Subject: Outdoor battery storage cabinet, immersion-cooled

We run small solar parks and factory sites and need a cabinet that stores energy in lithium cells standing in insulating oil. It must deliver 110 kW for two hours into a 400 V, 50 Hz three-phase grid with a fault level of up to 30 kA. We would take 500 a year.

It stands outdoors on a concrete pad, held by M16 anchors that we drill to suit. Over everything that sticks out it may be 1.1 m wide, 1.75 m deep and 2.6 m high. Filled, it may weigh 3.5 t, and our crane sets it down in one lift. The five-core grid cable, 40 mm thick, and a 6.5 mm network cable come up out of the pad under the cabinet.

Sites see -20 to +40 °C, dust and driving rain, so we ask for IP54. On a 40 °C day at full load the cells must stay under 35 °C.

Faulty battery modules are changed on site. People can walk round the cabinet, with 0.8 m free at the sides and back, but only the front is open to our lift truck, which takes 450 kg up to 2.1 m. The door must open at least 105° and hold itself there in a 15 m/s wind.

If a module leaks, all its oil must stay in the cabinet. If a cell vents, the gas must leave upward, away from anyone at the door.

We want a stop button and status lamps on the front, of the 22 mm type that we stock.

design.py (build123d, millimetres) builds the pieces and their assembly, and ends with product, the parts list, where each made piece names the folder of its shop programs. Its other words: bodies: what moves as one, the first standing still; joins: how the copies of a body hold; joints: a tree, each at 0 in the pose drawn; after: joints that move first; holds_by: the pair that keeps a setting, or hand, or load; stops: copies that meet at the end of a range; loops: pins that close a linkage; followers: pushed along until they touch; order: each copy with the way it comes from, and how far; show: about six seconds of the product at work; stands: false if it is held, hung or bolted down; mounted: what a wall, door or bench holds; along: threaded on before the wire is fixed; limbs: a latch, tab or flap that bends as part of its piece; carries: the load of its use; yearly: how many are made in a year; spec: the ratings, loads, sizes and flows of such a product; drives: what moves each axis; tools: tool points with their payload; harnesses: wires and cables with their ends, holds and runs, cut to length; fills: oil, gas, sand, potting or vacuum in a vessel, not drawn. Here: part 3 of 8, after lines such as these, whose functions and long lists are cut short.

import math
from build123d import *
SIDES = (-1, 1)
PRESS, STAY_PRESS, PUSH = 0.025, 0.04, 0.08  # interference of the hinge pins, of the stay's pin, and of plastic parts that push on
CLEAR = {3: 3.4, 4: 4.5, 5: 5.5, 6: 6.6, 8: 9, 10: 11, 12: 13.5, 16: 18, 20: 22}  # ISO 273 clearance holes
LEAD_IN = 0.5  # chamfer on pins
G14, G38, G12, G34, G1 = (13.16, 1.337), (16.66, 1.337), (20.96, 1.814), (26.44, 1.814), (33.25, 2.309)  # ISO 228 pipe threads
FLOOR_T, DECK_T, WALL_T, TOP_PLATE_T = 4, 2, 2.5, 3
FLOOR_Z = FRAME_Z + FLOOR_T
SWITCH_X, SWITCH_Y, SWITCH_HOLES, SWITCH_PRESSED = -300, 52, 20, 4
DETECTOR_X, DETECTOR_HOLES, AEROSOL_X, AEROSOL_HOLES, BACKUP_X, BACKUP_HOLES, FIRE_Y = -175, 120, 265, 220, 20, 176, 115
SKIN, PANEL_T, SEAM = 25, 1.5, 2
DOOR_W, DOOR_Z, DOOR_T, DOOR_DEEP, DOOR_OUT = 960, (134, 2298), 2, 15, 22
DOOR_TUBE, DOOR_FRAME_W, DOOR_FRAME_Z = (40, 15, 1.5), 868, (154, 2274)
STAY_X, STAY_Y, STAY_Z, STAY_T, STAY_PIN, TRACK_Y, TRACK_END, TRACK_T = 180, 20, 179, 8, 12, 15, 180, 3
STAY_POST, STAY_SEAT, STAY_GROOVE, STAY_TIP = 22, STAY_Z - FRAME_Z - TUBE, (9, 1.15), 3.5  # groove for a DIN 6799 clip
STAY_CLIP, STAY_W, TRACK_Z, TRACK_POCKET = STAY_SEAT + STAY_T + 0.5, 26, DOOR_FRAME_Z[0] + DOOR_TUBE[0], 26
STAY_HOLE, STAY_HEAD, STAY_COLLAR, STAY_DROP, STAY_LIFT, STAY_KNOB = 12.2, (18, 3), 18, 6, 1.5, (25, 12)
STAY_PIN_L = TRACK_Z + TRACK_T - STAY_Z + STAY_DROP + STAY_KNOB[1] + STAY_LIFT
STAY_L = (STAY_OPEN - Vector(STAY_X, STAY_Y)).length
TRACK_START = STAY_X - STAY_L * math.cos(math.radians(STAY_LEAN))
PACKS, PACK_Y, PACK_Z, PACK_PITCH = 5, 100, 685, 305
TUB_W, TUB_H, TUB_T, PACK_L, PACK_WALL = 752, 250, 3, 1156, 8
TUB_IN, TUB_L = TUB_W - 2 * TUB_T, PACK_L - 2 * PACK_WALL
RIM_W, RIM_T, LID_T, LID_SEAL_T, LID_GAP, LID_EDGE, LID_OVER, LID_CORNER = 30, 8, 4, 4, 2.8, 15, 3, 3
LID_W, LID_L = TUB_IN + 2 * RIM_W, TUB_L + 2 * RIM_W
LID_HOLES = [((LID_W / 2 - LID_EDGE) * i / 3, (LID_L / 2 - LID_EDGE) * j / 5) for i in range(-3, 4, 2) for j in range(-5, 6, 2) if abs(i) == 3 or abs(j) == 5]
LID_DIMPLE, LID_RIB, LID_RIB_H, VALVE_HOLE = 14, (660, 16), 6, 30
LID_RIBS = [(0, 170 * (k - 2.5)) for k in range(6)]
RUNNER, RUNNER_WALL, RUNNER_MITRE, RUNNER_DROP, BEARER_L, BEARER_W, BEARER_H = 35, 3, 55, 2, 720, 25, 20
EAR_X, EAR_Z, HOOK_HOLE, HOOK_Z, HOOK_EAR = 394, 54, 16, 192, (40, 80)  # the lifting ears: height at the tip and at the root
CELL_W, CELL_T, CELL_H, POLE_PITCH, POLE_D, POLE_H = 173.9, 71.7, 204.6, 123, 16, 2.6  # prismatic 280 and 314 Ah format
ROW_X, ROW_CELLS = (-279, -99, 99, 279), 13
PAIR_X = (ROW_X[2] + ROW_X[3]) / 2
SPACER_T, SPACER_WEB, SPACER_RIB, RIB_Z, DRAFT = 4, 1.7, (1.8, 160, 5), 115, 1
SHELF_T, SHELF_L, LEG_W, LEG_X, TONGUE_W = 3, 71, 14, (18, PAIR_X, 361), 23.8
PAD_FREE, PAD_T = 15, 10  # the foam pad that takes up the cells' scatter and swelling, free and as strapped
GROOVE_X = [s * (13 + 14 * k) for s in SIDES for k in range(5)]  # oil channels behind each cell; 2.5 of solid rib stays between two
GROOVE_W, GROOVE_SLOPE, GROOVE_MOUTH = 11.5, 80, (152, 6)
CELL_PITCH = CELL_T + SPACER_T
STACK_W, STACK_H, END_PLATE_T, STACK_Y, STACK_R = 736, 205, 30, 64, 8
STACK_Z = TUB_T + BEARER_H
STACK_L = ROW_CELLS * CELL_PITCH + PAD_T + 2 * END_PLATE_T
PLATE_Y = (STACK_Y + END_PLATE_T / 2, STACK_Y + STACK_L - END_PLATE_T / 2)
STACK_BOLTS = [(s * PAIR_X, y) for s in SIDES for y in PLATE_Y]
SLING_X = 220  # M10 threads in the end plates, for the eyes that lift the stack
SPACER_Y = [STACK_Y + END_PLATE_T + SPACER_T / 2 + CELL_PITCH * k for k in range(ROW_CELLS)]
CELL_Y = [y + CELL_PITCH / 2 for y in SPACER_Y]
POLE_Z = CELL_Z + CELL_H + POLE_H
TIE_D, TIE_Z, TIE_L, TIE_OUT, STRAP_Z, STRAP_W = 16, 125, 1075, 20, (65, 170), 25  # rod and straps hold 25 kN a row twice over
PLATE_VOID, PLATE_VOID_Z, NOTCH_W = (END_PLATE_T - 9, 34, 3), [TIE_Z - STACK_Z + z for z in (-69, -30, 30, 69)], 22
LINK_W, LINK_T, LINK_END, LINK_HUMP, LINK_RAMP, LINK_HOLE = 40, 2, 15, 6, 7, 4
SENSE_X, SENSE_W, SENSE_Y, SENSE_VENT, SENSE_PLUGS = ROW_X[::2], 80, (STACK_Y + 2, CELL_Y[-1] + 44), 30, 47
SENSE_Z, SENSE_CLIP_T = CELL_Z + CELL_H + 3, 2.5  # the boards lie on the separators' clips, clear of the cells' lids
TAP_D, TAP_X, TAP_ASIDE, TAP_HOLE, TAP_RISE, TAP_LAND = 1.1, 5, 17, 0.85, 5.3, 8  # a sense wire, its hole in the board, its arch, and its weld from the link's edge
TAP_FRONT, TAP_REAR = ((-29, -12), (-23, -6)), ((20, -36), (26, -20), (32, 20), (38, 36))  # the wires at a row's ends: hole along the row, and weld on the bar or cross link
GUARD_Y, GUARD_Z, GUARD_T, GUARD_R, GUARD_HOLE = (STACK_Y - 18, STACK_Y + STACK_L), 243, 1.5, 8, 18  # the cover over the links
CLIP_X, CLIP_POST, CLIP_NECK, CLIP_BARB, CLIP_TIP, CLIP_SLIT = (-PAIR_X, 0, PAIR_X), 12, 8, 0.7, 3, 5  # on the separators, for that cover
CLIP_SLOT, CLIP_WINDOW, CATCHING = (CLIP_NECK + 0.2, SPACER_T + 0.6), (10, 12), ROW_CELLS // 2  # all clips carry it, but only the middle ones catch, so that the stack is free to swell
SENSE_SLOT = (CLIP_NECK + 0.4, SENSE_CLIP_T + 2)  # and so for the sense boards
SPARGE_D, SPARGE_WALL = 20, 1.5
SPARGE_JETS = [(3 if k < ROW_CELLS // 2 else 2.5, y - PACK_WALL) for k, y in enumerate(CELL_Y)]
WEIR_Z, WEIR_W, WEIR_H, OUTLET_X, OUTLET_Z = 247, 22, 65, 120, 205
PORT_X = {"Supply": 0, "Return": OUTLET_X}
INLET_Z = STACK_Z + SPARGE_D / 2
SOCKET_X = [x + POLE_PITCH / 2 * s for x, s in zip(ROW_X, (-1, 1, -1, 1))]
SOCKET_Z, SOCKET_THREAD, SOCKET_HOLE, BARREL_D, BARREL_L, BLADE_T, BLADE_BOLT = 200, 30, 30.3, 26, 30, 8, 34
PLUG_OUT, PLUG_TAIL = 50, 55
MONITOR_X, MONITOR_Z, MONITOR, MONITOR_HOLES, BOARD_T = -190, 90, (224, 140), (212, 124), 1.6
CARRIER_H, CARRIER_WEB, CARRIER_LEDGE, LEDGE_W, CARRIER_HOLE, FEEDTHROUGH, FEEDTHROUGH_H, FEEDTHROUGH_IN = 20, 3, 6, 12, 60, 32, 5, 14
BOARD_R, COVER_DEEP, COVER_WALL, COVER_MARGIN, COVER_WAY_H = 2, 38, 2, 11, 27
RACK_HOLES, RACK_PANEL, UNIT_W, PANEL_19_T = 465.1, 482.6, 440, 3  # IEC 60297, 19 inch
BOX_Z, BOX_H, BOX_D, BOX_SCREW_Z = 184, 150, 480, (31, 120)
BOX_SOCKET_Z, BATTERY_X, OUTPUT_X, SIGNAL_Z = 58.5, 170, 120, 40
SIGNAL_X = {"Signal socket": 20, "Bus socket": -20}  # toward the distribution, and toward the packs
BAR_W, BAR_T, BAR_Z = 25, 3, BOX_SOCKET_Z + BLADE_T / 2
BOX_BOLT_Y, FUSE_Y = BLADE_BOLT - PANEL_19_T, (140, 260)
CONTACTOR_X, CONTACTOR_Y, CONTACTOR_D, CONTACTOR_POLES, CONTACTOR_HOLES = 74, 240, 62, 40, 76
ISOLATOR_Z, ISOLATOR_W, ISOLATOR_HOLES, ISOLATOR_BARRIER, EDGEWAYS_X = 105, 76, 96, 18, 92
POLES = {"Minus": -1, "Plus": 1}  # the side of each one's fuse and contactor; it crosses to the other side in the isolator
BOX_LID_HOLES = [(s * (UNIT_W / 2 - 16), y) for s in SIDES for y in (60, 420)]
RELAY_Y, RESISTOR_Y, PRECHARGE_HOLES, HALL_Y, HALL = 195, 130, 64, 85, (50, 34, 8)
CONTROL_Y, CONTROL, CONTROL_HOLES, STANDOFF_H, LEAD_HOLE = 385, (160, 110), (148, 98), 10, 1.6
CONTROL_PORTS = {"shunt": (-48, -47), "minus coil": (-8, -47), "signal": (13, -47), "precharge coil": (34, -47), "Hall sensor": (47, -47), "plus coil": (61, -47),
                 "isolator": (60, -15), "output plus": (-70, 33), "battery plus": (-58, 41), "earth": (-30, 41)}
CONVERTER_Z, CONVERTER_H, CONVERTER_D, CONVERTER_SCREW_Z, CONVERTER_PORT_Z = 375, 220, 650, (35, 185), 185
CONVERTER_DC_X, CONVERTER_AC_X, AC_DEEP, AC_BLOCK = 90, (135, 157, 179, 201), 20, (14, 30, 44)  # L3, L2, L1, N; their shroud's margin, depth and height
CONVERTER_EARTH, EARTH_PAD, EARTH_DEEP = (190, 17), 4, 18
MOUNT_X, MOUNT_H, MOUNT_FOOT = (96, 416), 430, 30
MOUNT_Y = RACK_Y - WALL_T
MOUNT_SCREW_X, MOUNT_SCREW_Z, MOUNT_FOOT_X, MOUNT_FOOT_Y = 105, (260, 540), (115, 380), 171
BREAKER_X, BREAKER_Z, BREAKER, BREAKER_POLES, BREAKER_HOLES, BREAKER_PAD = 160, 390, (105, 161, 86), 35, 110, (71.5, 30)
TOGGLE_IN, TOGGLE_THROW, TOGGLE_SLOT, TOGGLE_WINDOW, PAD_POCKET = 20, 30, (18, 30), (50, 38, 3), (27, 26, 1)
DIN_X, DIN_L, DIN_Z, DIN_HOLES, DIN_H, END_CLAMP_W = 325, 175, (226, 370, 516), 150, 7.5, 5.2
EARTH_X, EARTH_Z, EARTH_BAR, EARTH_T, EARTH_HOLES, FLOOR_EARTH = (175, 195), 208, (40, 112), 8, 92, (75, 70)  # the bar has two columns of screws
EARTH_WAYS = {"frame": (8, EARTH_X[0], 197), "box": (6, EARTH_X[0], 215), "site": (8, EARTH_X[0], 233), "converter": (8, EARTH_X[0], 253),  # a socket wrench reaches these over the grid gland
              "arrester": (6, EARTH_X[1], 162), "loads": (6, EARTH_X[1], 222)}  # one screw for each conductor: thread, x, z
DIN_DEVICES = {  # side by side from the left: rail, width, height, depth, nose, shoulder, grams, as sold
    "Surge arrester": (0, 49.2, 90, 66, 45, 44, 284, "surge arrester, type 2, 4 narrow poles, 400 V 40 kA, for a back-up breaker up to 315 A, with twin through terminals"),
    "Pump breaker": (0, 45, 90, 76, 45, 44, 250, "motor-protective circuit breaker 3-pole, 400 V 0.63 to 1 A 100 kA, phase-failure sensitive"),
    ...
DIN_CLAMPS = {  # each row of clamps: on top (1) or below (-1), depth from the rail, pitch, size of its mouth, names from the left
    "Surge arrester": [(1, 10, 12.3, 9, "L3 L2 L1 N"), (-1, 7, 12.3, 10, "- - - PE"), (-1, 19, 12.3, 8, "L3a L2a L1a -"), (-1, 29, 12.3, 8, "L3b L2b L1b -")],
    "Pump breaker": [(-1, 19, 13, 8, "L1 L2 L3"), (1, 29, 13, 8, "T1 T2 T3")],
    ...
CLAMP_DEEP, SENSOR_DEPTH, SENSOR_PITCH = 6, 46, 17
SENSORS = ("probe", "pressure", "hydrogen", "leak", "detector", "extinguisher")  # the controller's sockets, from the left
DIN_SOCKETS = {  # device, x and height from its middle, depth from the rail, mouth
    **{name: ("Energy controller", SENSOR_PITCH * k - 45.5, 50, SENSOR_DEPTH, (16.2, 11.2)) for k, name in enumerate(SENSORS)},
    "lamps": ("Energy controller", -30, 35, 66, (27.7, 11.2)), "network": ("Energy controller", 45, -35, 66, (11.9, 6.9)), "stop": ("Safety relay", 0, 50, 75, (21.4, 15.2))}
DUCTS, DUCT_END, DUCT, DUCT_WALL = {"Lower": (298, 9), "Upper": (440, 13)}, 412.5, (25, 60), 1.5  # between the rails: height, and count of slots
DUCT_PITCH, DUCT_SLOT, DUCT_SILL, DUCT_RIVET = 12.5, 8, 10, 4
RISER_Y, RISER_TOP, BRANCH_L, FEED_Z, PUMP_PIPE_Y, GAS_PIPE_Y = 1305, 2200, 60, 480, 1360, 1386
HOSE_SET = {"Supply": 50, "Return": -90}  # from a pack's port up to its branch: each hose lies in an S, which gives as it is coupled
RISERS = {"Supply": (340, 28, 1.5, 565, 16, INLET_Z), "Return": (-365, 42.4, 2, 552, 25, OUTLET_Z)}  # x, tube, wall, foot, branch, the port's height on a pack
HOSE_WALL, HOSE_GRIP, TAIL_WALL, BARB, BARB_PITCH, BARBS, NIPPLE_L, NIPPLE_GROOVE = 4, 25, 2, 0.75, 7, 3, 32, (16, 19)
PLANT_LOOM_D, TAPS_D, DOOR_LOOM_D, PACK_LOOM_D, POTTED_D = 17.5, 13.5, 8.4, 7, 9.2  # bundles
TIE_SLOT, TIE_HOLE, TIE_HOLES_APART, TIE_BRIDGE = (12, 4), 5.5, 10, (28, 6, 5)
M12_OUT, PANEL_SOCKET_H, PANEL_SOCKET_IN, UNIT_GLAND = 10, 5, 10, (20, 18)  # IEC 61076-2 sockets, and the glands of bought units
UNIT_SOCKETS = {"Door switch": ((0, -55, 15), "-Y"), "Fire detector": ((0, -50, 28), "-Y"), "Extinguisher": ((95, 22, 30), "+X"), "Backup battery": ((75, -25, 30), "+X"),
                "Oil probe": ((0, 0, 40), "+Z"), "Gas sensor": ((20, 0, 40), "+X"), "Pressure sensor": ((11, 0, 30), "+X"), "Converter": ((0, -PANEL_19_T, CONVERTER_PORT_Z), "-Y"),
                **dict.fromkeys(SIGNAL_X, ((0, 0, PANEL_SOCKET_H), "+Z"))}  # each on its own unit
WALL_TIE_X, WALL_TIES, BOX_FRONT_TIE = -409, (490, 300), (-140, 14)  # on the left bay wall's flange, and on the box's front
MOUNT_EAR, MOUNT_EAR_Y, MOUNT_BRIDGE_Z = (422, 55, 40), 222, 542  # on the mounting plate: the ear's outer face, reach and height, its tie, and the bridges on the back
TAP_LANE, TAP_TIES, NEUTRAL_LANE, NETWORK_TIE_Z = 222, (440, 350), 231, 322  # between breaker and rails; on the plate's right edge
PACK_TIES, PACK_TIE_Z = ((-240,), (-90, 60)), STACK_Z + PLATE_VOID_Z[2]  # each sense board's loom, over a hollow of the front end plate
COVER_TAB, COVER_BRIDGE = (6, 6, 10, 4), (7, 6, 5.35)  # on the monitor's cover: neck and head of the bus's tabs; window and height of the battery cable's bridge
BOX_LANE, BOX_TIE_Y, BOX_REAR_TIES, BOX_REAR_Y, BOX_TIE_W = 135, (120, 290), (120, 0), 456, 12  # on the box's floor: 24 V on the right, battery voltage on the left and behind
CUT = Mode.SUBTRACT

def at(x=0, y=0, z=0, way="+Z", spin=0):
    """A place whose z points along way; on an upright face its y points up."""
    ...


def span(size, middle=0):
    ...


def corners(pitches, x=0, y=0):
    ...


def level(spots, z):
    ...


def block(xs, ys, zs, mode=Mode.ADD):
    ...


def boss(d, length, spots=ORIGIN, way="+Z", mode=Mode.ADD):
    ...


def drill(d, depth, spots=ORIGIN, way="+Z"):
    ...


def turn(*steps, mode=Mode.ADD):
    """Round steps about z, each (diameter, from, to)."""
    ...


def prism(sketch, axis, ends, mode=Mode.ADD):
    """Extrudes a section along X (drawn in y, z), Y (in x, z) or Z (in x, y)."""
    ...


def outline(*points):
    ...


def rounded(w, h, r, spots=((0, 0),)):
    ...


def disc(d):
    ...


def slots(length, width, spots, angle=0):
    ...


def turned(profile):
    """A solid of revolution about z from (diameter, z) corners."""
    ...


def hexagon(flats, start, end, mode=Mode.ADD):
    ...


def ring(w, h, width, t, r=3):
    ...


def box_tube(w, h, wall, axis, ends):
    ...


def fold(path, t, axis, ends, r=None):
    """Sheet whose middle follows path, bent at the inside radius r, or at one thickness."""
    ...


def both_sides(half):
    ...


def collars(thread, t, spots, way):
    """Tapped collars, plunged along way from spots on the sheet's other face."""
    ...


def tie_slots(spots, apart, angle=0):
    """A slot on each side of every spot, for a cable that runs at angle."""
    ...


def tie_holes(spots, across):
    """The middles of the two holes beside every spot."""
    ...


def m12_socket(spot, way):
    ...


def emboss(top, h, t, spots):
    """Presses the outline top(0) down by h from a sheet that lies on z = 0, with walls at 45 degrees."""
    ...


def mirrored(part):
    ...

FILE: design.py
def make_stay_post():
    d, width = STAY_GROOVE
    with BuildPart() as post:
        turn((STAY_POST, 0, STAY_SEAT), (STAY_PIN, STAY_SEAT, STAY_CLIP), (d, STAY_CLIP, STAY_CLIP + width), (STAY_PIN, STAY_CLIP + width, STAY_CLIP + STAY_TIP))
        chamfer(post.edges().sort_by(Axis.Z)[-1], LEAD_IN)
    return post.part


def make_stay_arm():
    with BuildPart() as arm:
        prism(slots(STAY_L + STAY_W, STAY_W, [(STAY_L / 2, 0)]), "Z", (0, STAY_T))
        drill(STAY_HOLE, STAY_T)
        drill(STAY_PIN, STAY_T, [(STAY_L, 0, 0)])
    return arm.part


def make_stay_pin():
    with BuildPart() as pin:
        turn((STAY_PIN + STAY_PRESS, 0, STAY_PIN_L), (STAY_HEAD[0], STAY_PIN_L, STAY_PIN_L + STAY_HEAD[1]))
        chamfer(pin.edges().sort_by(Axis.Z)[0], LEAD_IN)
    return pin.part


def make_stay_catch():
    """Loose on the pin. Its collar rides on the track and drops into the pocket; lifting its knob frees the door."""
    knob, high = STAY_KNOB
    with BuildPart() as catch:
        turn((STAY_COLLAR, 0, STAY_DROP), (knob, STAY_DROP, STAY_DROP + high))
        drill(STAY_HOLE, STAY_DROP + high)
    return catch.part


def make_stay_track():
    """Lies on the door's lowest rib; the origin is where the pin stands with the door wide open."""
    run = TRACK_END - TRACK_START + 3
    with BuildPart() as track:
        block((-run - 20, 25), (DOOR_T + 4 - DOOR_OUT - TRACK_Y, 20), (0, TRACK_T))
        prism(slots(run + STAY_PIN, STAY_PIN + 0.5, [(-run / 2, 0)]), "Z", (0, TRACK_T), CUT)
        prism(slots(TRACK_POCKET, STAY_COLLAR + 0.5, [((STAY_COLLAR + 0.1 - TRACK_POCKET) / 2, 0)]), "Z", (0, TRACK_T), CUT)
    return track.part


def make_switch_striker():
    reach = SWITCH_Y - 21 + SWITCH_PRESSED + DOOR_OUT - DOOR_T - DOOR_TUBE[1]
    with BuildPart() as striker:
        turn((10, 0, reach))
    return striker.part


def make_door_switch():
    with BuildPart() as body:
        prism(rounded(31, 67, 2, [(0, -21.5)]), "Z", (0, 30))
        drill(4.3, 30, [(x, 0, 0) for x in span(SWITCH_HOLES)])
        drill(8.2, 14, [(0, 12, 12.5)], "-Y")
        m12_socket(*UNIT_SOCKETS["Door switch"])
    return body.part


def make_door_switch_plunger():
    with BuildPart() as plunger:
        boss(8, 17, [(0, 21, 12.5)], "-Y")
    return plunger.part


# ---------------------------------------------------------------- Pack

PACK_TIE_HOLES = tie_holes([(x, -END_PLATE_T / 2, PACK_TIE_Z - STACK_Z) for loom in PACK_TIES for x in loom], "Z")
LINK_SLOPE = math.degrees(math.atan2(PACK_PITCH, SOCKET_X[3] - SOCKET_X[0]))  # from one pack's plus to the next one's minus
LINK_TIE_X = SOCKET_X[0] + (SOCKET_Z - MONITOR_Z) / math.tan(math.radians(LINK_SLOPE))  # where that cable crosses the monitor's middle


def make_pack_tub():
    with BuildPart() as tub:
        fold(both_sides([((TUB_W - TUB_T) / 2, TUB_T / 2), ((TUB_W - TUB_T) / 2, TUB_H)]), TUB_T, "Y", span(TUB_L))
    return tub.part


def lifting_ear(z):
    """The corners of an end wall's right ear, from its lower edge at z up to the wall's top."""
    x, ear, (tip, root) = TUB_W / 2, TUB_W / 2 + RUNNER, HOOK_EAR
    return [(ear, z), (ear, HOOK_Z + tip / 2), (x, HOOK_Z + root / 2), (x, TUB_H)]


def make_pack_front():
    with BuildPart() as wall:
        prism(outline(*both_sides(lifting_ear(0))), "Y", (0, PACK_WALL))
        drill(CLEAR[8], PACK_WALL, [(s * EAR_X, 0, EAR_Z) for s in SIDES], "+Y")
        drill(HOOK_HOLE, PACK_WALL, [(s * EAR_X, 0, HOOK_Z) for s in SIDES], "+Y")  # for the hooks that draw and lift the pack
        drill(SOCKET_HOLE, PACK_WALL, [(u, 0, SOCKET_Z) for u in SOCKET_X], "+Y")
        drill(FEEDTHROUGH, PACK_WALL, [(MONITOR_X, 0, MONITOR_Z)], "+Y")
    return wall.part


def make_pack_rear():
    tip, root = HOOK_EAR
    with BuildPart() as wall:
        prism(outline(*both_sides([(TUB_W / 2, 0), (TUB_W / 2, HOOK_Z - root / 2), *lifting_ear(HOOK_Z - tip / 2)])), "Y", (0, PACK_WALL))
        drill(HOOK_HOLE, PACK_WALL, [(s * EAR_X, 0, HOOK_Z) for s in SIDES], "+Y")
        drill(G38[0], PACK_WALL, [(0, 0, INLET_Z)], "+Y")
        drill(G34[0], PACK_WALL, [(OUTLET_X, 0, OUTLET_Z)], "+Y")
    return wall.part


def make_pack_rim():
    with BuildPart() as rim:
        ring(LID_W, LID_L, RIM_W, RIM_T)
        drill(5, RIM_T, level(LID_HOLES, 0))
    return rim.part


def make_pack_runner():
    """Its rear end is mitred on the outer side, +x, and leads the pack in between the shelf's sides."""
    tip, back = TUB_L + 4, RUNNER * math.tan(math.radians(RUNNER_MITRE))
    with BuildPart() as runner:
        box_tube(RUNNER, RUNNER, RUNNER_WALL, "Y", (0, tip))
        prism(outline((-RUNNER / 2, tip), (RUNNER / 2, tip - back), (RUNNER / 2, tip)), "Z", span(RUNNER), CUT)
    return runner.part


def make_pack_bearer():
    with BuildPart() as bearer:
        block(span(BEARER_L), span(BEARER_W), (0, BEARER_H))
        drill(10, BEARER_H, [(s * PAIR_X, 0, 0) for s in SIDES])
    return bearer.part


def make_sparge_tube():
    """A hole for each rank of four cells, larger toward the closed front end. With its hose off, the pack is drained through it."""
    with BuildPart() as tube:
        boss(SPARGE_D, TUB_L, way="+Y")
        drill(SPARGE_D - 2 * SPARGE_WALL, TUB_L, way="+Y")
        for d, y in SPARGE_JETS:
            drill(d, SPARGE_D, [(0, y, 0)], "-Z")
    return tube.part


def make_weir():
    with BuildPart() as weir:
        fold([(0, TUB_T / 2 - WEIR_H), (TUB_T / 2 - WEIR_W, TUB_T / 2 - WEIR_H), (TUB_T / 2 - WEIR_W, 0)], TUB_T, "X", span(TUB_IN))
    return weir.part


def make_pack_gasket():
    """Closed-cell nitrile foam, above the oil's level; it is soft enough for the lid to hold it down between the screws."""
    with BuildPart() as gasket:
        ring(LID_W, LID_L, RIM_W, LID_SEAL_T)
        drill(LID_DIMPLE + 2 * LID_GAP + 1, LID_SEAL_T, level(LID_HOLES, 0))
    return gasket.part


def make_pack_lid():
    """Its dimples land on the rim and so set the gasket's squeeze; the ribs stiffen it against the relief pressure."""
    with BuildPart() as lid:
        block(span(LID_W + 2 * LID_OVER), span(LID_L + 2 * LID_OVER), (0, LID_T))
        chamfer(lid.edges().filter_by(Axis.Z), LID_CORNER)
        emboss(lambda more: disc(LID_DIMPLE + more), LID_GAP, LID_T, LID_HOLES)
        emboss(lambda more: slots(LID_RIB[0] + more, LID_RIB[1] + more, [(0, 0)]), LID_RIB_H, LID_T, LID_RIBS)
        drill(CLEAR[5], LID_T, level(LID_HOLES, -LID_GAP))
        drill(VALVE_HOLE, LID_T)
    return lid.part


def make_relief_valve():
    """Four sprung hooks catch under the lid."""
    with BuildPart() as valve:
        turned([(0, 12), (0, 4), (VALVE_HOLE - 3, 4), (VALVE_HOLE - 3, -8), (VALVE_HOLE - 1, -8), (VALVE_HOLE + 1.2, -LID_T - 0.5), (VALVE_HOLE + 1.2, -LID_T),
                (VALVE_HOLE - 0.2, -LID_T), (VALVE_HOLE - 0.2, 0), (42, 0), (42, 10), (38, 12)])
        with Locations((0, 0, -4)), PolarLocations(VALVE_HOLE / 2, 4):
            Box(10, 10, 8, mode=CUT)
    return valve.part


def make_cell():
    with BuildPart() as cell:
        block(span(CELL_W), span(CELL_T), (0, CELL_H))
        block(span(28), span(28), (CELL_H - 1, CELL_H), CUT)  # burst vent
        boss(POLE_D, POLE_H, [(x, 0, CELL_H) for x in span(POLE_PITCH)])
    return cell.part


def clip_section(z, t):
    """Two prongs, each with a shoulder under a plate that lies at z, and a barb over it."""
    seat, root, neck = z - STACK_Z, STACK_H + z - GUARD_Z, CLIP_NECK / 2
    catch = seat + t + 0.1
    with BuildSketch() as clip:
        Polygon(*both_sides([(CLIP_POST / 2, root), (CLIP_POST / 2, seat), (neck, seat), (neck, catch), (neck + CLIP_BARB, catch),
                             (neck + CLIP_BARB, catch + CLIP_BARB), (neck - CLIP_BARB, catch + CLIP_TIP)]), align=None)
        with Locations((0, catch + CLIP_TIP)):
            SlotOverall(2 * (catch + CLIP_TIP - root) - 1, CLIP_SLIT, rotation=90, mode=CUT)
    return clip.sketch


def oil_grooves(side):
    """The section of the grooves in a separator's front (-1) or rear (1) face."""
    deep = SPACER_T - SPACER_WEB
    with BuildSketch() as grooves:
        with Locations(*[(x + u, side * SPACER_WEB / 2) for x in ROW_X for u in GROOVE_X[side < 0::2]]):
            Trapezoid(GROOVE_W, deep, GROOVE_SLOPE, rotation=90 + 90 * side)
    return grooves.sketch


def groove_mouths():
    return rounded(GROOVE_MOUTH[0], 2 * GROOVE_MOUTH[1], 2, [(x, 0) for x in ROW_X])


def sparge_notch():
    return slots(2 * NOTCH_W + 2 * BEARER_H, NOTCH_W, [(0, -BEARER_H)], 90)


def make_separator():
    """Spans the four rows and stands on the tub's floor. Its shelves carry a rank of cells; with their skirts and the tongue between the middle rows
    they roof the space under the stack, so that the oil must rise in the grooves, which face each neighbour in turn.
    The ribs between the grooves run through from cell to cell and bear the swelling load."""
    (thick, long, high), edge, faces = SPACER_RIB, STACK_W / 2, span(SPACER_T)
    back = Plane(at(0, SPACER_T / 2, 0, "+Y"))
    with BuildPart() as sheet:
        block(span(STACK_W), faces, (0, STACK_H))
        for s in SIDES:
            prism(oil_grooves(s), "Z", (0, STACK_H), CUT)
        prism(groove_mouths(), "Y", faces, CUT)
        for x in LEG_X:
            for s in SIDES:
                block(span(LEG_W, s * x), faces, (-BEARER_H, 0))
        with BuildSketch(back):
            Polygon((TONGUE_W / 2, 0), (edge - SHELF_T, 0), (edge - SHELF_T, -BEARER_H), (edge, -BEARER_H), (edge, SHELF_T), (TONGUE_W / 2, SHELF_T), align=None)
            mirror(about=Plane.YZ)
            with Locations((0, NOTCH_W + SHELF_T)):
                Rectangle(TONGUE_W, SHELF_T)
        extrude(amount=SHELF_L, taper=DRAFT / 2)
        with BuildSketch(back):
            with Locations(*[(u, RIB_Z) for x in ROW_X for u in span(STACK_W - 2 * ROW_X[-1] - thick, x)]):
                Rectangle(thick, long)
        extrude(amount=high, taper=DRAFT)
        for x in CLIP_X:
            prism(Pos(x, 0) * clip_section(GUARD_Z, GUARD_T), "Y", faces)
        for x in SENSE_X:  # these stand in notches and are thinner than the sheet, so that the cells don't pinch them
            block(span(2 * CLIP_POST, x), faces, (STACK_H + SENSE_Z - GUARD_Z, STACK_H), CUT)
            prism(Pos(x, 0) * clip_section(SENSE_Z, BOARD_T), "Y", span(SENSE_CLIP_T))
        prism(sparge_notch(), "Y", faces, CUT)
        drill(CLEAR[TIE_D], SPACER_T, [(0, faces[0], TIE_Z - STACK_Z)], "+Y")
    return sheet.part


def make_swell_pad():
    """Dense closed-cell polyurethane, behind the last rank; it reaches the tub's floor and so ends the space under the stack."""
    with BuildPart() as pad:
        block(span(STACK_W), (0, PAD_FREE), (-BEARER_H, STACK_H))
        prism(sparge_notch(), "Y", (0, PAD_FREE), CUT)
        drill(CLEAR[TIE_D], PAD_FREE, [(0, 0, TIE_Z - STACK_Z)], "+Y")
    return pad.part


def end_plate_section():
    """A hollow extrusion, solid along the tie rod's line and along its edges."""
    with BuildSketch() as section:
        Rectangle(END_PLATE_T, STACK_H, align=(Align.CENTER, Align.MIN))
        with Locations(*[(0, z) for z in PLATE_VOID_Z]):
            RectangleRounded(*PLATE_VOID, mode=CUT)
    return section.sketch


def make_end_plate(which):
    """The cells lie toward +y; the straps run round its rounded ends. The tie rod passes the front plate and screws into the rear one."""
    with BuildPart() as plate:
        prism(end_plate_section(), "X", span(STACK_W))
        prism(rounded(STACK_W, 2 * END_PLATE_T, STACK_R, [(0, END_PLATE_T / 2)]), "Z", (0, STACK_H), Mode.INTERSECT)
        prism(sparge_notch(), "Y", span(END_PLATE_T), CUT)
        drill({"Front": CLEAR[TIE_D], "Rear": TIE_D}[which], END_PLATE_T, [(0, -END_PLATE_T / 2, TIE_Z - STACK_Z)], "+Y")
        drill(CLEAR[10], STACK_H, [(s * PAIR_X, 0, 0) for s in SIDES])
        drill(10, STACK_H - PLATE_VOID_Z[-1], [(s * SLING_X, 0, STACK_H) for s in SIDES], "-Z")
        if which == "Front":
            drill(TIE_HOLE, END_PLATE_T / 2, PACK_TIE_HOLES, "+Y")
    return plate.part


def make_strap():
    with BuildPart() as strap:
        prism(rounded(STACK_W + 2, STACK_L + 2, STACK_R + 1), "Z", (0, STRAP_W))
        prism(rounded(STACK_W, STACK_L, STACK_R), "Z", (0, STRAP_W), CUT)
    return strap.part


def pole_x(row, inner):
    """A row's line of poles: the inner one lies next to the row that it is paired with."""
    return ROW_X[row] + POLE_PITCH / 2 * (-1) ** (row + inner + 1)


def sense_taps(row):
    """The wires of the row under a sense board (0) or beside it (1), from minus to plus: supply, 14 taps, supply. Each is its hole in the board and its weld on a link."""
    x, s = SIDES[row] * TAP_X, SIDES[row]

    def weld(inner):
        pole = pole_x(row, inner) - ROW_X[0]
        return pole - math.copysign(LINK_W / 2 - TAP_LAND, pole)

    front = [((x, CELL_Y[0] + hole), (weld(False), CELL_Y[0] + y)) for hole, y in TAP_FRONT]
    links = [((x, y + s * TAP_ASIDE), (weld(k % 2 == 0), y + s * TAP_ASIDE)) for k, y in enumerate(SPACER_Y[1:])]
    rear = [((x, CELL_Y[-1] + hole), (u - PAIR_X - ROW_X[0], CELL_Y[-1] + LINK_W / 2 - TAP_LAND)) for hole, u in TAP_REAR[2 * row:2 * row + 2]]
    return (front + links + rear)[::-s]


def make_sense_board():
    """Lies along a row, between its poles, and serves that row and the next. Only slack wires join it to the links, so the stack breathes and swells under it.
    Its four thermistors, on the underside, are bedded in heat-conducting putty on the cells' lids."""
    front, rear = SENSE_Y
    with BuildPart() as board:
        prism(rounded(SENSE_W, rear - front, BOARD_R, [(0, (front + rear) / 2)]), "Z", (0, BOARD_T))
        drill(SENSE_VENT, BOARD_T, [(0, y, 0) for y in CELL_Y])
        for k, y in enumerate(SPACER_Y):
            prism(rounded(*(SENSE_SLOT if k == CATCHING else CLIP_WINDOW), 1, [(0, y)]), "Z", (0, BOARD_T), CUT)
        drill(TAP_HOLE, BOARD_T, level([hole for row in (0, 1) for hole, _ in sense_taps(row)], 0))
    return board.part


def make_cell_link():
    """Its hump gives as the cells swell; the holes let the welder find the poles."""
    m = LINK_T / 2
    with BuildPart() as link:
        fold(both_sides([(6, m + LINK_HUMP), (6 + LINK_RAMP, m), (CELL_PITCH / 2 + LINK_END, m)]), LINK_T, "X", span(LINK_W))
        drill(LINK_HOLE, LINK_T, [(0, y, 0) for y in span(CELL_PITCH)])
    return link.part


def make_cross_link():
    """Joins two rows at the rear."""
    pole = (ROW_X[3] - ROW_X[2] - POLE_PITCH) / 2
    with BuildPart() as link:
        prism(rounded(2 * (pole + LINK_END), LINK_W, 3), "Z", (0, LINK_T))
        drill(LINK_HOLE, LINK_T, [(s * pole, 0, 0) for s in SIDES])
    return link.part


def make_minus_bar():
    """From a front cell's pole, over the end plate, down to the socket's blade."""
    m, bolt, step, drop = LINK_T / 2, BLADE_BOLT - CELL_Y[0], STACK_Y - 14 - CELL_Y[0], SOCKET_Z + BLADE_T / 2 - POLE_Z
    with BuildPart() as bar:
        fold([(LINK_END, m), (-LINK_END, m), (-LINK_END - LINK_RAMP, LINK_HUMP + m), (step, LINK_HUMP + m), (step, drop + m), (bolt - 12.5, drop + m)], LINK_T, "X", span(LINK_W))
        drill(LINK_HOLE, LINK_T)
        drill(CLEAR[8], LINK_T, [(0, bolt, drop)])
    return bar.part


def make_plus_bar():
    return mirrored(make_minus_bar())


def make_link_cover():
    """Keeps hands, tools and the lid off the links. Gas passes the hole over each cell's vent, oil the windows between the rows."""
    front, rear = GUARD_Y
    with BuildPart() as cover:
        with BuildSketch():
            with Locations((0, (front + rear) / 2)):
                RectangleRounded(STACK_W, rear - front, GUARD_R)
            with Locations(*[(x, y) for x in ROW_X for y in CELL_Y]):
                Circle(SENSE_VENT / 2, mode=CUT)
            add(rounded(SENSE_W - GUARD_R / 2, 2 * (SENSE_Y[0] + GUARD_R - front), GUARD_R, [(x, front) for x in SENSE_X]), mode=CUT)  # for the fingers that plug the looms
            with Locations(*STACK_BOLTS, *[(s * SLING_X, y) for s in SIDES for y in PLATE_Y]):
                Circle(GUARD_HOLE / 2, mode=CUT)
            for k, y in enumerate(SPACER_Y):
                with Locations(*[(x, y) for x in CLIP_X]):
                    Rectangle(*(CLIP_SLOT if k == CATCHING else CLIP_WINDOW), mode=CUT)
        extrude(amount=GUARD_T)
    return cover.part


def make_power_socket():
    with BuildPart() as socket:
        turn((SOCKET_THREAD, -18, 0), (44, 0, 4), (BARREL_D, 4, BARREL_L))
        block(span(20), span(BLADE_T), (-BLADE_BOLT - 11, -18))
        drill(8, BLADE_T, [(0, -BLADE_T / 2, -BLADE_BOLT)], "+Y")
    return socket.part


def make_power_plug():
    """Latches on a socket's barrel; the cable leaves along +x."""
    with BuildPart() as plug:
        turn((36, 4, PLUG_OUT + 14))
        fillet(plug.edges().sort_by(Axis.Z)[-1], 1.5)
        boss(24, PLUG_TAIL, [(0, 0, PLUG_OUT)], "+X")
        turn((BARREL_D - PUSH, 4, BARREL_L), mode=CUT)
    return plug.part


def make_service_socket():
    with BuildPart() as base:
        prism(slots(2 * SOCKET_X[2] + 44, 44, [(0, 0)]), "Z", (0, 4))
        with Locations(*[(x, 0) for x in SOCKET_X[1:3]]):
            add(make_power_socket())
    return base.part


def make_service_plug():
    """Its fuse can break the whole string's voltage alone."""
    with BuildPart() as plug:
        prism(rounded(150, 56, 10), "Z", (4, 60))
        block(span(80), span(12), (60, 76))
        block(span(64), span(12), (60, 71), CUT)
        drill(BARREL_D - PUSH, BARREL_L, [(x, 0, 0) for x in SOCKET_X[1:3]])
    return plug.part


def make_sense_feedthrough():
    with BuildPart() as body:
        hexagon(41, 0, FEEDTHROUGH_H)
        turn((FEEDTHROUGH, -FEEDTHROUGH_IN, 0))
        turn((POTTED_D, -FEEDTHROUGH_IN, FEEDTHROUGH_H), mode=CUT)
    return body.part


def carrier_section():
    """A shallow channel whose legs turn in to two ledges for the board."""
    x, under = MONITOR[0] / 2, CARRIER_H - CARRIER_LEDGE
    with BuildSketch() as section:
        Polygon(*both_sides([(x, 0), (x, CARRIER_H), (x - LEDGE_W, CARRIER_H), (x - LEDGE_W, under), (x - CARRIER_WEB, under), (x - CARRIER_WEB, CARRIER_WEB)]), align=None)
        fillet(section.vertices(), 0.5)
    return section.sketch


def make_monitor_carrier():
    with BuildPart() as carrier:
        prism(carrier_section(), "Y", span(MONITOR[1]))
        drill(CARRIER_HOLE, CARRIER_WEB)
        drill(4, CARRIER_LEDGE, level(corners(MONITOR_HOLES), CARRIER_H), "-Z")
    return carrier.part


def make_monitor_board():
    with BuildPart() as board:
        prism(rounded(*MONITOR, BOARD_R), "Z", (0, BOARD_T))
        drill(4.3, BOARD_T, level(corners(MONITOR_HOLES), 0))
    return board.part


def cover_shell(inset):
    with BuildPart() as shell:
        extrude(rounded(*[size + 2 * (COVER_MARGIN - inset) for size in MONITOR], 6 - inset), amount=COVER_DEEP - inset, taper=2 * DRAFT)
        fillet(shell.edges().group_by(Axis.Z)[-1], COVER_WALL + 1 - inset)
    return shell.part


def cover_wells(inset):
    with BuildPart() as wells:
        with Locations(*level(corners(MONITOR_HOLES), COVER_DEEP)):
            Cone(7 - inset, 7.5 - inset, COVER_DEEP - CARRIER_H - BOARD_T - inset, align=(Align.CENTER, Align.CENTER, Align.MAX))
        fillet(wells.edges().group_by(Axis.Z)[0], COVER_WALL + 1 - inset)
    return wells.part

def cover_ways():
    """For the data cable, at the top and at the bottom."""
    with BuildPart() as ways:
        prism(outline(*both_sides([(8, 0), (6, COVER_WAY_H)])), "Y", span(MONITOR[1] + 4 * COVER_MARGIN))
    return ways.part


def cover_bridge(wall):
    """The battery cable's tie bridge (wall thick), or the pin of the core that passes the cover's face and forms its underside (wall 0)."""
    length, width, height = COVER_BRIDGE
    with BuildPart() as bridge:
        with BuildSketch(at(LINK_TIE_X - MONITOR_X, 0, COVER_DEEP - COVER_WALL, spin=-LINK_SLOPE)):
            Rectangle(length + 2 * wall, width + COVER_WALL - wall)
        extrude(amount=height + wall, taper=5 * DRAFT)
    return bridge.part


def cover_tabs():
    """A tab over each cable way; the tie round its neck takes the pull off the board's plug."""
    (neck, neck_l, head, head_l), root = COVER_TAB, MONITOR[1] / 2 + COVER_MARGIN - COVER_WALL
    half = [(neck / 2, root), (neck / 2, root + neck_l), (head / 2, root + neck_l), (head / 2, root + neck_l + head_l)]
    with BuildPart() as tabs:
        with BuildSketch(Plane.XY.offset(COVER_WAY_H)):
            with PolarLocations(0, 2):
                Polygon(*both_sides(half), align=None)
        extrude(amount=COVER_WALL, taper=2 * DRAFT)
    return tabs.part


def make_monitor_cover():
    """Its rim lies on the pack's front; four wells reach down to the board and clamp it."""
    with BuildPart() as cover:
        add(cover_shell(0))
        add(cover_shell(COVER_WALL), mode=CUT)
        add(cover_wells(0))
        fillet(cover.edges(Select.LAST).filter_by(lambda edge: edge.is_closed and abs(edge.center().Z - COVER_DEEP + COVER_WALL) < 0.01), COVER_WALL / 2)
        add(cover_wells(COVER_WALL), mode=CUT)
        drill(CLEAR[4], COVER_DEEP, level(corners(MONITOR_HOLES), 0))
        add(cover_ways(), mode=CUT)
        add(cover_tabs())
        add(cover_bridge(COVER_WALL))
        add(cover_bridge(0), mode=CUT)
    return cover.part


def make_oil_nipple(which, thread, flats):
    """The pack's half of a self-sealing quick coupling."""
    d = RISERS[which][4]
    with BuildPart() as nipple:
        hexagon(flats, 0, 9)
        turn((thread[0], 0.5 - PACK_WALL, 0), (d, 9, NIPPLE_GROOVE[0]), (d - 1.2, *NIPPLE_GROOVE), (d, NIPPLE_GROOVE[1], NIPPLE_L))
        chamfer(nipple.edges().sort_by(Axis.Z)[-1], 1)
        turn((d - 5, -PACK_WALL, NIPPLE_L), mode=CUT)
    return nipple.part


def make_oil_hose(which):
    """Its angled socket latches on the nipple, whose origin it shares; the hose runs along +x, in an S toward -y, to the riser's tail."""
    x, *_, bore, _ = RISERS[which]
    out, end, d, aside = RISER_Y - PACK_Y - PACK_L, abs(x - PORT_X[which]) - BRANCH_L + HOSE_GRIP, bore + 2 * HOSE_WALL, -abs(HOSE_SET[which])
    free = [Vector(d + HOSE_GRIP, 0, out), Vector(end - HOSE_GRIP, aside, out)]
    with BuildPart() as hose:
        with BuildLine() as path:
            for spot, s in zip(free, SIDES):
                TangentArc(spot, (free[0] + free[1]) / 2, tangent=(-s, 0, 0))
        with BuildSketch(Plane(free[0], z_dir=(1, 0, 0))):
            Circle(d / 2)
            Circle(bore / 2, mode=CUT)
        sweep(path=path.wire())
        boss(d + 3, HOSE_GRIP, [(d, 0, out), tuple(free[1])], "+X")  # ferrules
        boss(d, d, [(0, 0, out)], "+X")
        turn((d + 5, 11, 24), (d + 1, 24, out + d / 2 + 1))
        turn((bore, 11, NIPPLE_GROOVE[0]), (bore - 1.2, *NIPPLE_GROOVE), (bore, NIPPLE_GROOVE[1], NIPPLE_L), (bore - 5, NIPPLE_L, out), mode=CUT)
        drill(bore, free[0].X + bore / 4, [tuple(free[0])], "-X")
        drill(bore, HOSE_GRIP, [tuple(free[1])], "+X")
    return hose.part


# ---------------------------------------------------------------- High-voltage box, converter, distribution

BOX_SOCKET_X = (-BATTERY_X, -OUTPUT_X, OUTPUT_X, BATTERY_X)
POST_SPOTS = [(s * BATTERY_X, y) for s in SIDES for y in FUSE_Y]
CONTACTOR_SPOTS = [(x, CONTACTOR_Y) for s in SIDES for x in span(CONTACTOR_HOLES, s * CONTACTOR_X)]
PRECHARGE_SPOTS = [(x, y) for y in (RELAY_Y, RESISTOR_Y) for x in span(PRECHARGE_HOLES)]
PAD_X, PAD_Y = BREAKER_PAD[0], BREAKER[2] - BREAKER_PAD[1]  # the isolator lies on its side, with its face against the box's front
PAD_Z = {pole: ISOLATOR_Z - s * BREAKER_POLES / 2 for pole, s in POLES.items()}
SHUNT_SOCKET = (BAR_W / 2 + 3, (FUSE_Y[0] - BOX_BOLT_Y) / 2, 7.5)
RELAY, RESISTOR, RELAY_TABS, RELAY_COIL_Z = (44, 32, 44), (48, 66, 26), 20, 15
ISOLATOR_PADS = corners((BREAKER_POLES, 2 * PAD_X))
BREAKER_PADS = [(k * BREAKER_POLES, s * PAD_X) for k in (-1, 0, 1) for s in SIDES]


def make_box_tray():
    m, x = WALL_T / 2, (UNIT_W - WALL_T) / 2
    with BuildPart() as tray:
        fold(both_sides([(x, m), (x, BOX_H - m), (x - 23, BOX_H - m)]), WALL_T, "Y", (0, BOX_D - 6))
        fold([(0, m), (BOX_D - m, m), (BOX_D - m, BOX_H)], WALL_T, "X", span(UNIT_W - 12))
        drill(CLEAR[8], WALL_T, level(POST_SPOTS, 0))
        collars(5, WALL_T, level(CONTACTOR_SPOTS, WALL_T), "-Z")
        collars(4, WALL_T, level(PRECHARGE_SPOTS, WALL_T) + level(BOX_LID_HOLES, BOX_H), "-Z")
        drill(4.2, WALL_T, level(corners(CONTROL_HOLES, 0, CONTROL_Y), 0))
        prism(tie_slots([(s * BOX_LANE, y) for s in SIDES for y in BOX_TIE_Y] + [(0, BOX_TIE_Y[1])], BOX_TIE_W, 90), "Z", (0, WALL_T), CUT)
        prism(tie_slots([(x, BOX_REAR_Y) for x in BOX_REAR_TIES], BOX_TIE_W), "Z", (0, WALL_T), CUT)
    return tray.part


def make_box_front():
    with BuildPart() as front:
        prism(rounded(RACK_PANEL, BOX_H + 14, 3, [(0, BOX_H / 2)]), "Y", (-PANEL_19_T, 0))
        drill(7, PANEL_19_T, [(x, 0, z) for x in span(RACK_HOLES) for z in BOX_SCREW_Z], "-Y")
        drill(SOCKET_HOLE, PANEL_19_T, [(x, 0, BOX_SOCKET_Z) for x in BOX_SOCKET_X], "-Y")
        drill(20, PANEL_19_T, [(x, 0, SIGNAL_Z) for x in SIGNAL_X.values()], "-Y")
        drill(TIE_HOLE, PANEL_19_T, tie_holes([(BOX_FRONT_TIE[0], 0, BOX_FRONT_TIE[1])], "Z"), "-Y")
        drill(CLEAR[5], PANEL_19_T, [(x, 0, ISOLATOR_Z) for x in span(ISOLATOR_HOLES)], "-Y")
        prism(rounded(*TOGGLE_WINDOW, [(0, ISOLATOR_Z)]), "Y", (-PANEL_19_T, 0), CUT)
    return front.part


def make_box_lid():
    with BuildPart() as lid:
        block(span(UNIT_W), (1, BOX_D), (0, PANEL_T))
        drill(CLEAR[4], PANEL_T, level(BOX_LID_HOLES, 0))
    return lid.part


def make_copper_bar(pitch):
    with BuildPart() as bar:
        prism(rounded(BAR_W, pitch + BAR_W, 3, [(0, pitch / 2)]), "Z", (0, BAR_T))
        drill(CLEAR[8], BAR_T, [(0, 0, 0), (0, pitch, 0)])
    return bar.part


def make_battery_bar():
    return make_copper_bar(FUSE_Y[0] - BOX_BOLT_Y)


def make_fuse_bar():
    return make_copper_bar(BATTERY_X - CONTACTOR_X)


def make_contactor_bar(pole):
    """From the contactor's front terminal up, forward on edge, and round the corner to the isolator. It shares the box's origin."""
    s, z, m, y = POLES[pole], PAD_Z[pole], BAR_T / 2, CONTACTOR_Y - CONTACTOR_POLES / 2
    with BuildPart() as bar:
        fold([(s * (PAD_X - BAR_W / 2), PAD_Y - m), (s * EDGEWAYS_X, PAD_Y - m), (s * EDGEWAYS_X, y)], BAR_T, "Z", span(BAR_W, z))
        fold([(s * (CONTACTOR_X - BAR_W / 2), BAR_Z + m), (s * EDGEWAYS_X, BAR_Z + m), (s * EDGEWAYS_X, z + BAR_W / 2)], BAR_T, "Y", span(BAR_W, y))
        drill(CLEAR[8], BAR_T, [(s * PAD_X, PAD_Y, z)], "-Y")
        drill(CLEAR[8], BAR_T, [(s * CONTACTOR_X, y, BAR_Z)])
    return bar.part


def make_output_bar(pole):
    """From the isolator's other end outward, and down to the socket's blade. It shares the box's origin."""
    s, z, m = -POLES[pole], PAD_Z[pole], BAR_T / 2
    with BuildPart() as bar:
        fold([(BOX_BOLT_Y - BAR_W / 2, BAR_Z + m), (PAD_Y - m, BAR_Z + m), (PAD_Y - m, z + BAR_W / 2)], BAR_T, "X", span(BAR_W, s * OUTPUT_X))
        block((s * (PAD_X - BAR_W / 2), s * OUTPUT_X), (PAD_Y - BAR_T, PAD_Y), span(BAR_W, z))
        drill(CLEAR[8], BAR_T, [(s * PAD_X, PAD_Y, z)], "-Y")
        drill(CLEAR[8], BAR_T, [(s * OUTPUT_X, BOX_BOLT_Y, BAR_Z)])
    return bar.part


def make_shunt():
    with BuildPart() as shunt:
        add(make_battery_bar())
        block(span(BAR_W + 6), span(36, (FUSE_Y[0] - BOX_BOLT_Y) / 2), (-4, 12))
        with Locations(SHUNT_SOCKET):  # JST XH, 3 ways
            Box(2 * CLAMP_DEEP, 10, 6, mode=CUT)
    return shunt.part


def make_main_fuse():
    pitch = FUSE_Y[1] - FUSE_Y[0]
    with BuildPart() as fuse:
        add(make_copper_bar(pitch))
        prism(rounded(48, 48, 4, [(0, BAR_T / 2)]), "Y", span(72, pitch / 2))
    return fuse.part


def make_fuse_post():
    height = BAR_Z - WALL_T
    with BuildPart() as post:
        turn((32, 0, height))
        hexagon(36, 18, height - 26)
        turn((8, 0, 16), (8, height - 16, height), mode=CUT)
    return post.part


def make_main_contactor():
    height = BAR_Z - WALL_T
    with BuildPart() as contactor:
        prism(slots(CONTACTOR_HOLES + 14, 20, [(0, 0)]), "Z", (0, 4))
        turn((CONTACTOR_D, 0, height - 3))
        boss(18, height, [(0, y, 0) for y in span(CONTACTOR_POLES)])
        block(span(50), span(3), (0, height + 12))  # barrier between the poles
        drill(8, 15, [(0, y, height) for y in span(CONTACTOR_POLES)], "-Z")
        drill(CLEAR[5], 4, [(x, 0, 0) for x in span(CONTACTOR_HOLES)])
    return contactor.part


def make_hall_sensor():
    with BuildPart() as sensor:
        prism(rounded(*HALL), "Y", span(20))
        block(span(BAR_W - PUSH), span(20), span(BAR_T - PUSH), CUT)
    return sensor.part


def make_footed_unit(w, d, h, r, pitch, screw):
    """A bought unit's case between two fixing ears, 3 thick."""
    with BuildPart() as unit:
        prism(slots(pitch + 3 * screw, 3 * screw + 2, [(0, 0)]), "Z", (0, 3))
        prism(rounded(w, d, r), "Z", (0, h))
        chamfer(unit.edges().group_by(Axis.Z)[-1], r / 4)
        drill(CLEAR[screw], 3, [(x, 0, 0) for x in span(pitch)])
    return unit.part


def make_precharge_relay():
    with BuildPart() as relay:
        add(make_footed_unit(*RELAY, 3, PRECHARGE_HOLES, 4))
        for x in span(RELAY_TABS):  # push-on tabs: 6.3 for the contact, 4.8 for the coil
            block(span(6.3, x), span(0.8), span(16, RELAY[2]))
            block(span(4.8, x), span(14, RELAY[1] / 2), span(0.8, RELAY_COIL_Z))
    return relay.part


def make_fire_detector():
    with BuildPart() as detector:
        add(make_footed_unit(100, 100, 48, 45, DETECTOR_HOLES, 4))
        boss(16, 5, [UNIT_SOCKETS["Fire detector"][0]], "+Y")
        m12_socket(*UNIT_SOCKETS["Fire detector"])
    return detector.part


def make_extinguisher():
    with BuildPart() as can:
        add(make_footed_unit(190, 90, 58, 16, AEROSOL_HOLES, 6))
        m12_socket(*UNIT_SOCKETS["Extinguisher"])
    return can.part


def make_backup_battery():
    with BuildPart() as battery:
        add(make_footed_unit(150, 100, 58, 6, BACKUP_HOLES, 6))
        with Locations(UNIT_SOCKETS["Backup battery"][0]):  # Mini-Fit, 2 x 2 ways
            Box(20, 10, 10, mode=CUT)
    return battery.part


def make_control_board():
    with BuildPart() as board:
        prism(rounded(*CONTROL, BOARD_R), "Z", (0, BOARD_T))
        drill(3.2, BOARD_T, level(corners(CONTROL_HOLES), 0))
        drill(LEAD_HOLE, BOARD_T, level([CONTROL_PORTS[lead] for lead in ("output plus", "battery plus", "earth")], 0))
    return board.part


def make_signal_socket():
    with BuildPart() as socket:
        hexagon(24, 0, PANEL_SOCKET_H)
        turn((20, -PANEL_SOCKET_IN, 0))
        m12_socket(*UNIT_SOCKETS["Signal socket"])
    return socket.part


def make_converter():
    face = -PANEL_19_T
    fans, earth = [(x, face, 80) for x in (-150, 0, 150)], (CONVERTER_EARTH[0], face - EARTH_PAD, CONVERTER_EARTH[1])
    with BuildPart() as unit:
        block(span(UNIT_W), (0, CONVERTER_D), (0, CONVERTER_H))
        block(span(RACK_PANEL), (face, 0), (0, CONVERTER_H))
        drill(7, PANEL_19_T, [(x, 0, z) for x in span(RACK_HOLES) for z in CONVERTER_SCREW_Z], "-Y")
        for d in (92, 72, 52):  # fan grilles
            drill(d, 8, fans, "+Y")
            boss(d - 14, 8, fans, "+Y")
        prism(slots(150, 10, [(20 * k, CONVERTER_H / 2) for k in range(-9, 10)], 90), "Y", (CONVERTER_D - 8, CONVERTER_D), CUT)
        for x in span(2 * CONVERTER_DC_X):  # battery sockets
            boss(44, 4, [(x, face, CONVERTER_PORT_Z)], "-Y")
            boss(BARREL_D, BARREL_L, [(x, face, CONVERTER_PORT_Z)], "-Y")
        margin, deep, high = AC_BLOCK  # shrouded grid terminals: the phases enter from the front, the neutral from the side
        block((CONVERTER_AC_X[0] - margin, CONVERTER_AC_X[-1] + margin), (face - deep, face), span(high, CONVERTER_PORT_Z))
        drill(16, AC_DEEP, [(x, face - deep, CONVERTER_PORT_Z) for x in CONVERTER_AC_X[:3]], "+Y")
        drill(13, AC_DEEP, [(CONVERTER_AC_X[-1] + margin, face - deep / 2, CONVERTER_PORT_Z)], "-X")
        m12_socket(*UNIT_SOCKETS["Converter"])
        boss(24, EARTH_PAD, [earth], "+Y")
        drill(8, EARTH_DEEP, [earth], "+Y")
        for x in span(UNIT_W - 20):  # handles
            block(span(8, x), (face - 32, face), (35, 135))
            block(span(8, x), (face - 24, face), (43, 127), CUT)
    return unit.part


def on_plate(places):
    return [(x, 0, z - FLOOR_Z) for x, z in places]


def din_row(rail):
    return {name: sizes[1] for name, sizes in DIN_DEVICES.items() if sizes[0] == rail}


def din_x(name):
    row = din_row(DIN_DEVICES[name][0])
    return DIN_X - sum(row.values()) / 2 + sum(list(row.values())[:list(row).index(name)]) + row[name] / 2


def din_clamps(name):
    """A rail device's clamps by their names: side, x from its middle, depth from the rail, size of the mouth."""
    return {clamp: (side, pitch * (k - (len(names.split()) - 1) / 2), depth, mouth)
            for side, depth, pitch, mouth, names in DIN_CLAMPS[name] for k, clamp in enumerate(names.split()) if clamp != "-"}


def duct_slots(which):
    return [DUCT_END - DUCT_PITCH * (k + 0.5) for k in range(DUCTS[which][1])]


def duct_rivets(which):
    return [duct_slots(which)[k] for k in (1, -2)]


EARTH_SCREWS = list(zip(EARTH_X, span(EARTH_HOLES, EARTH_Z)))
MOUNT_COLLARS = {5: on_plate(corners((BREAKER_POLES, BREAKER_HOLES), BREAKER_X, BREAKER_Z) + [(x, z) for z in DIN_Z for x in span(DIN_HOLES, DIN_X)]), 6: on_plate(EARTH_SCREWS)}
MOUNT_BRIDGES = {"door switch": din_x("Signal terminals") + din_clamps("Signal terminals")["A8"][1], **{name: din_x("Energy controller") + DIN_SOCKETS[name][1] for name in SENSORS}}


def make_mounting_plate(bridged=True):
    """The origin is on the floor, under the cabinet's middle, in the plate's front face. The ear and the bridges on its back take the pull of the cables that leave it."""
    m, (ear_x, ear_l, ear_h), ear_z, (length, width, height) = WALL_T / 2, MOUNT_EAR, DUCTS["Upper"][0] - FLOOR_Z, TIE_BRIDGE
    with BuildPart() as plate:
        fold([(WALL_T - MOUNT_FOOT, m), (m, m), (m, MOUNT_H)], WALL_T, "X", MOUNT_X)
        fold([(DUCT_END, m), (ear_x - m, m), (ear_x - m, ear_l)], WALL_T, "Z", span(ear_h, ear_z))
        drill(CLEAR[6], WALL_T, [(x, MOUNT_FOOT_Y - MOUNT_Y, 0) for x in MOUNT_FOOT_X])
        drill(CLEAR[6], WALL_T, on_plate([(MOUNT_SCREW_X, z) for z in MOUNT_SCREW_Z]), "+Y")
        for thread, places in MOUNT_COLLARS.items():
            collars(thread, WALL_T, places, "+Y")
        drill(10, WALL_T, on_plate([(x, z) for _, x, z in EARTH_WAYS.values()]), "+Y")
        drill(DUCT_RIVET, WALL_T, on_plate([(x, z) for which, (z, _) in DUCTS.items() for x in duct_rivets(which)]), "+Y")
        prism(tie_slots([(TAP_LANE, z - FLOOR_Z) for z in TAP_TIES], TAPS_D, 90), "Y", (0, WALL_T), CUT)
        prism(slots(*TIE_SLOT, [(MOUNT_X[1] - 2 * TIE_SLOT[1], NETWORK_TIE_Z - FLOOR_Z)], 90), "Y", (0, WALL_T), CUT)
        prism(tie_slots([(MOUNT_EAR_Y - MOUNT_Y, ear_z)], ear_h / 2), "X", (ear_x - WALL_T, ear_x), CUT)
        for face, mode in ((WALL_T, Mode.ADD), (0, CUT)) if bridged else ():
            foot = length / 2 + (face - m) * math.tan(math.pi / 8)
            ramps = outline(*[(face + y, MOUNT_BRIDGE_Z - FLOOR_Z + z) for z, y in both_sides([(foot, 0), (foot - height, height)])])
            for x in MOUNT_BRIDGES.values():
                prism(ramps, "X", span(width, x), mode)
    return plate.part
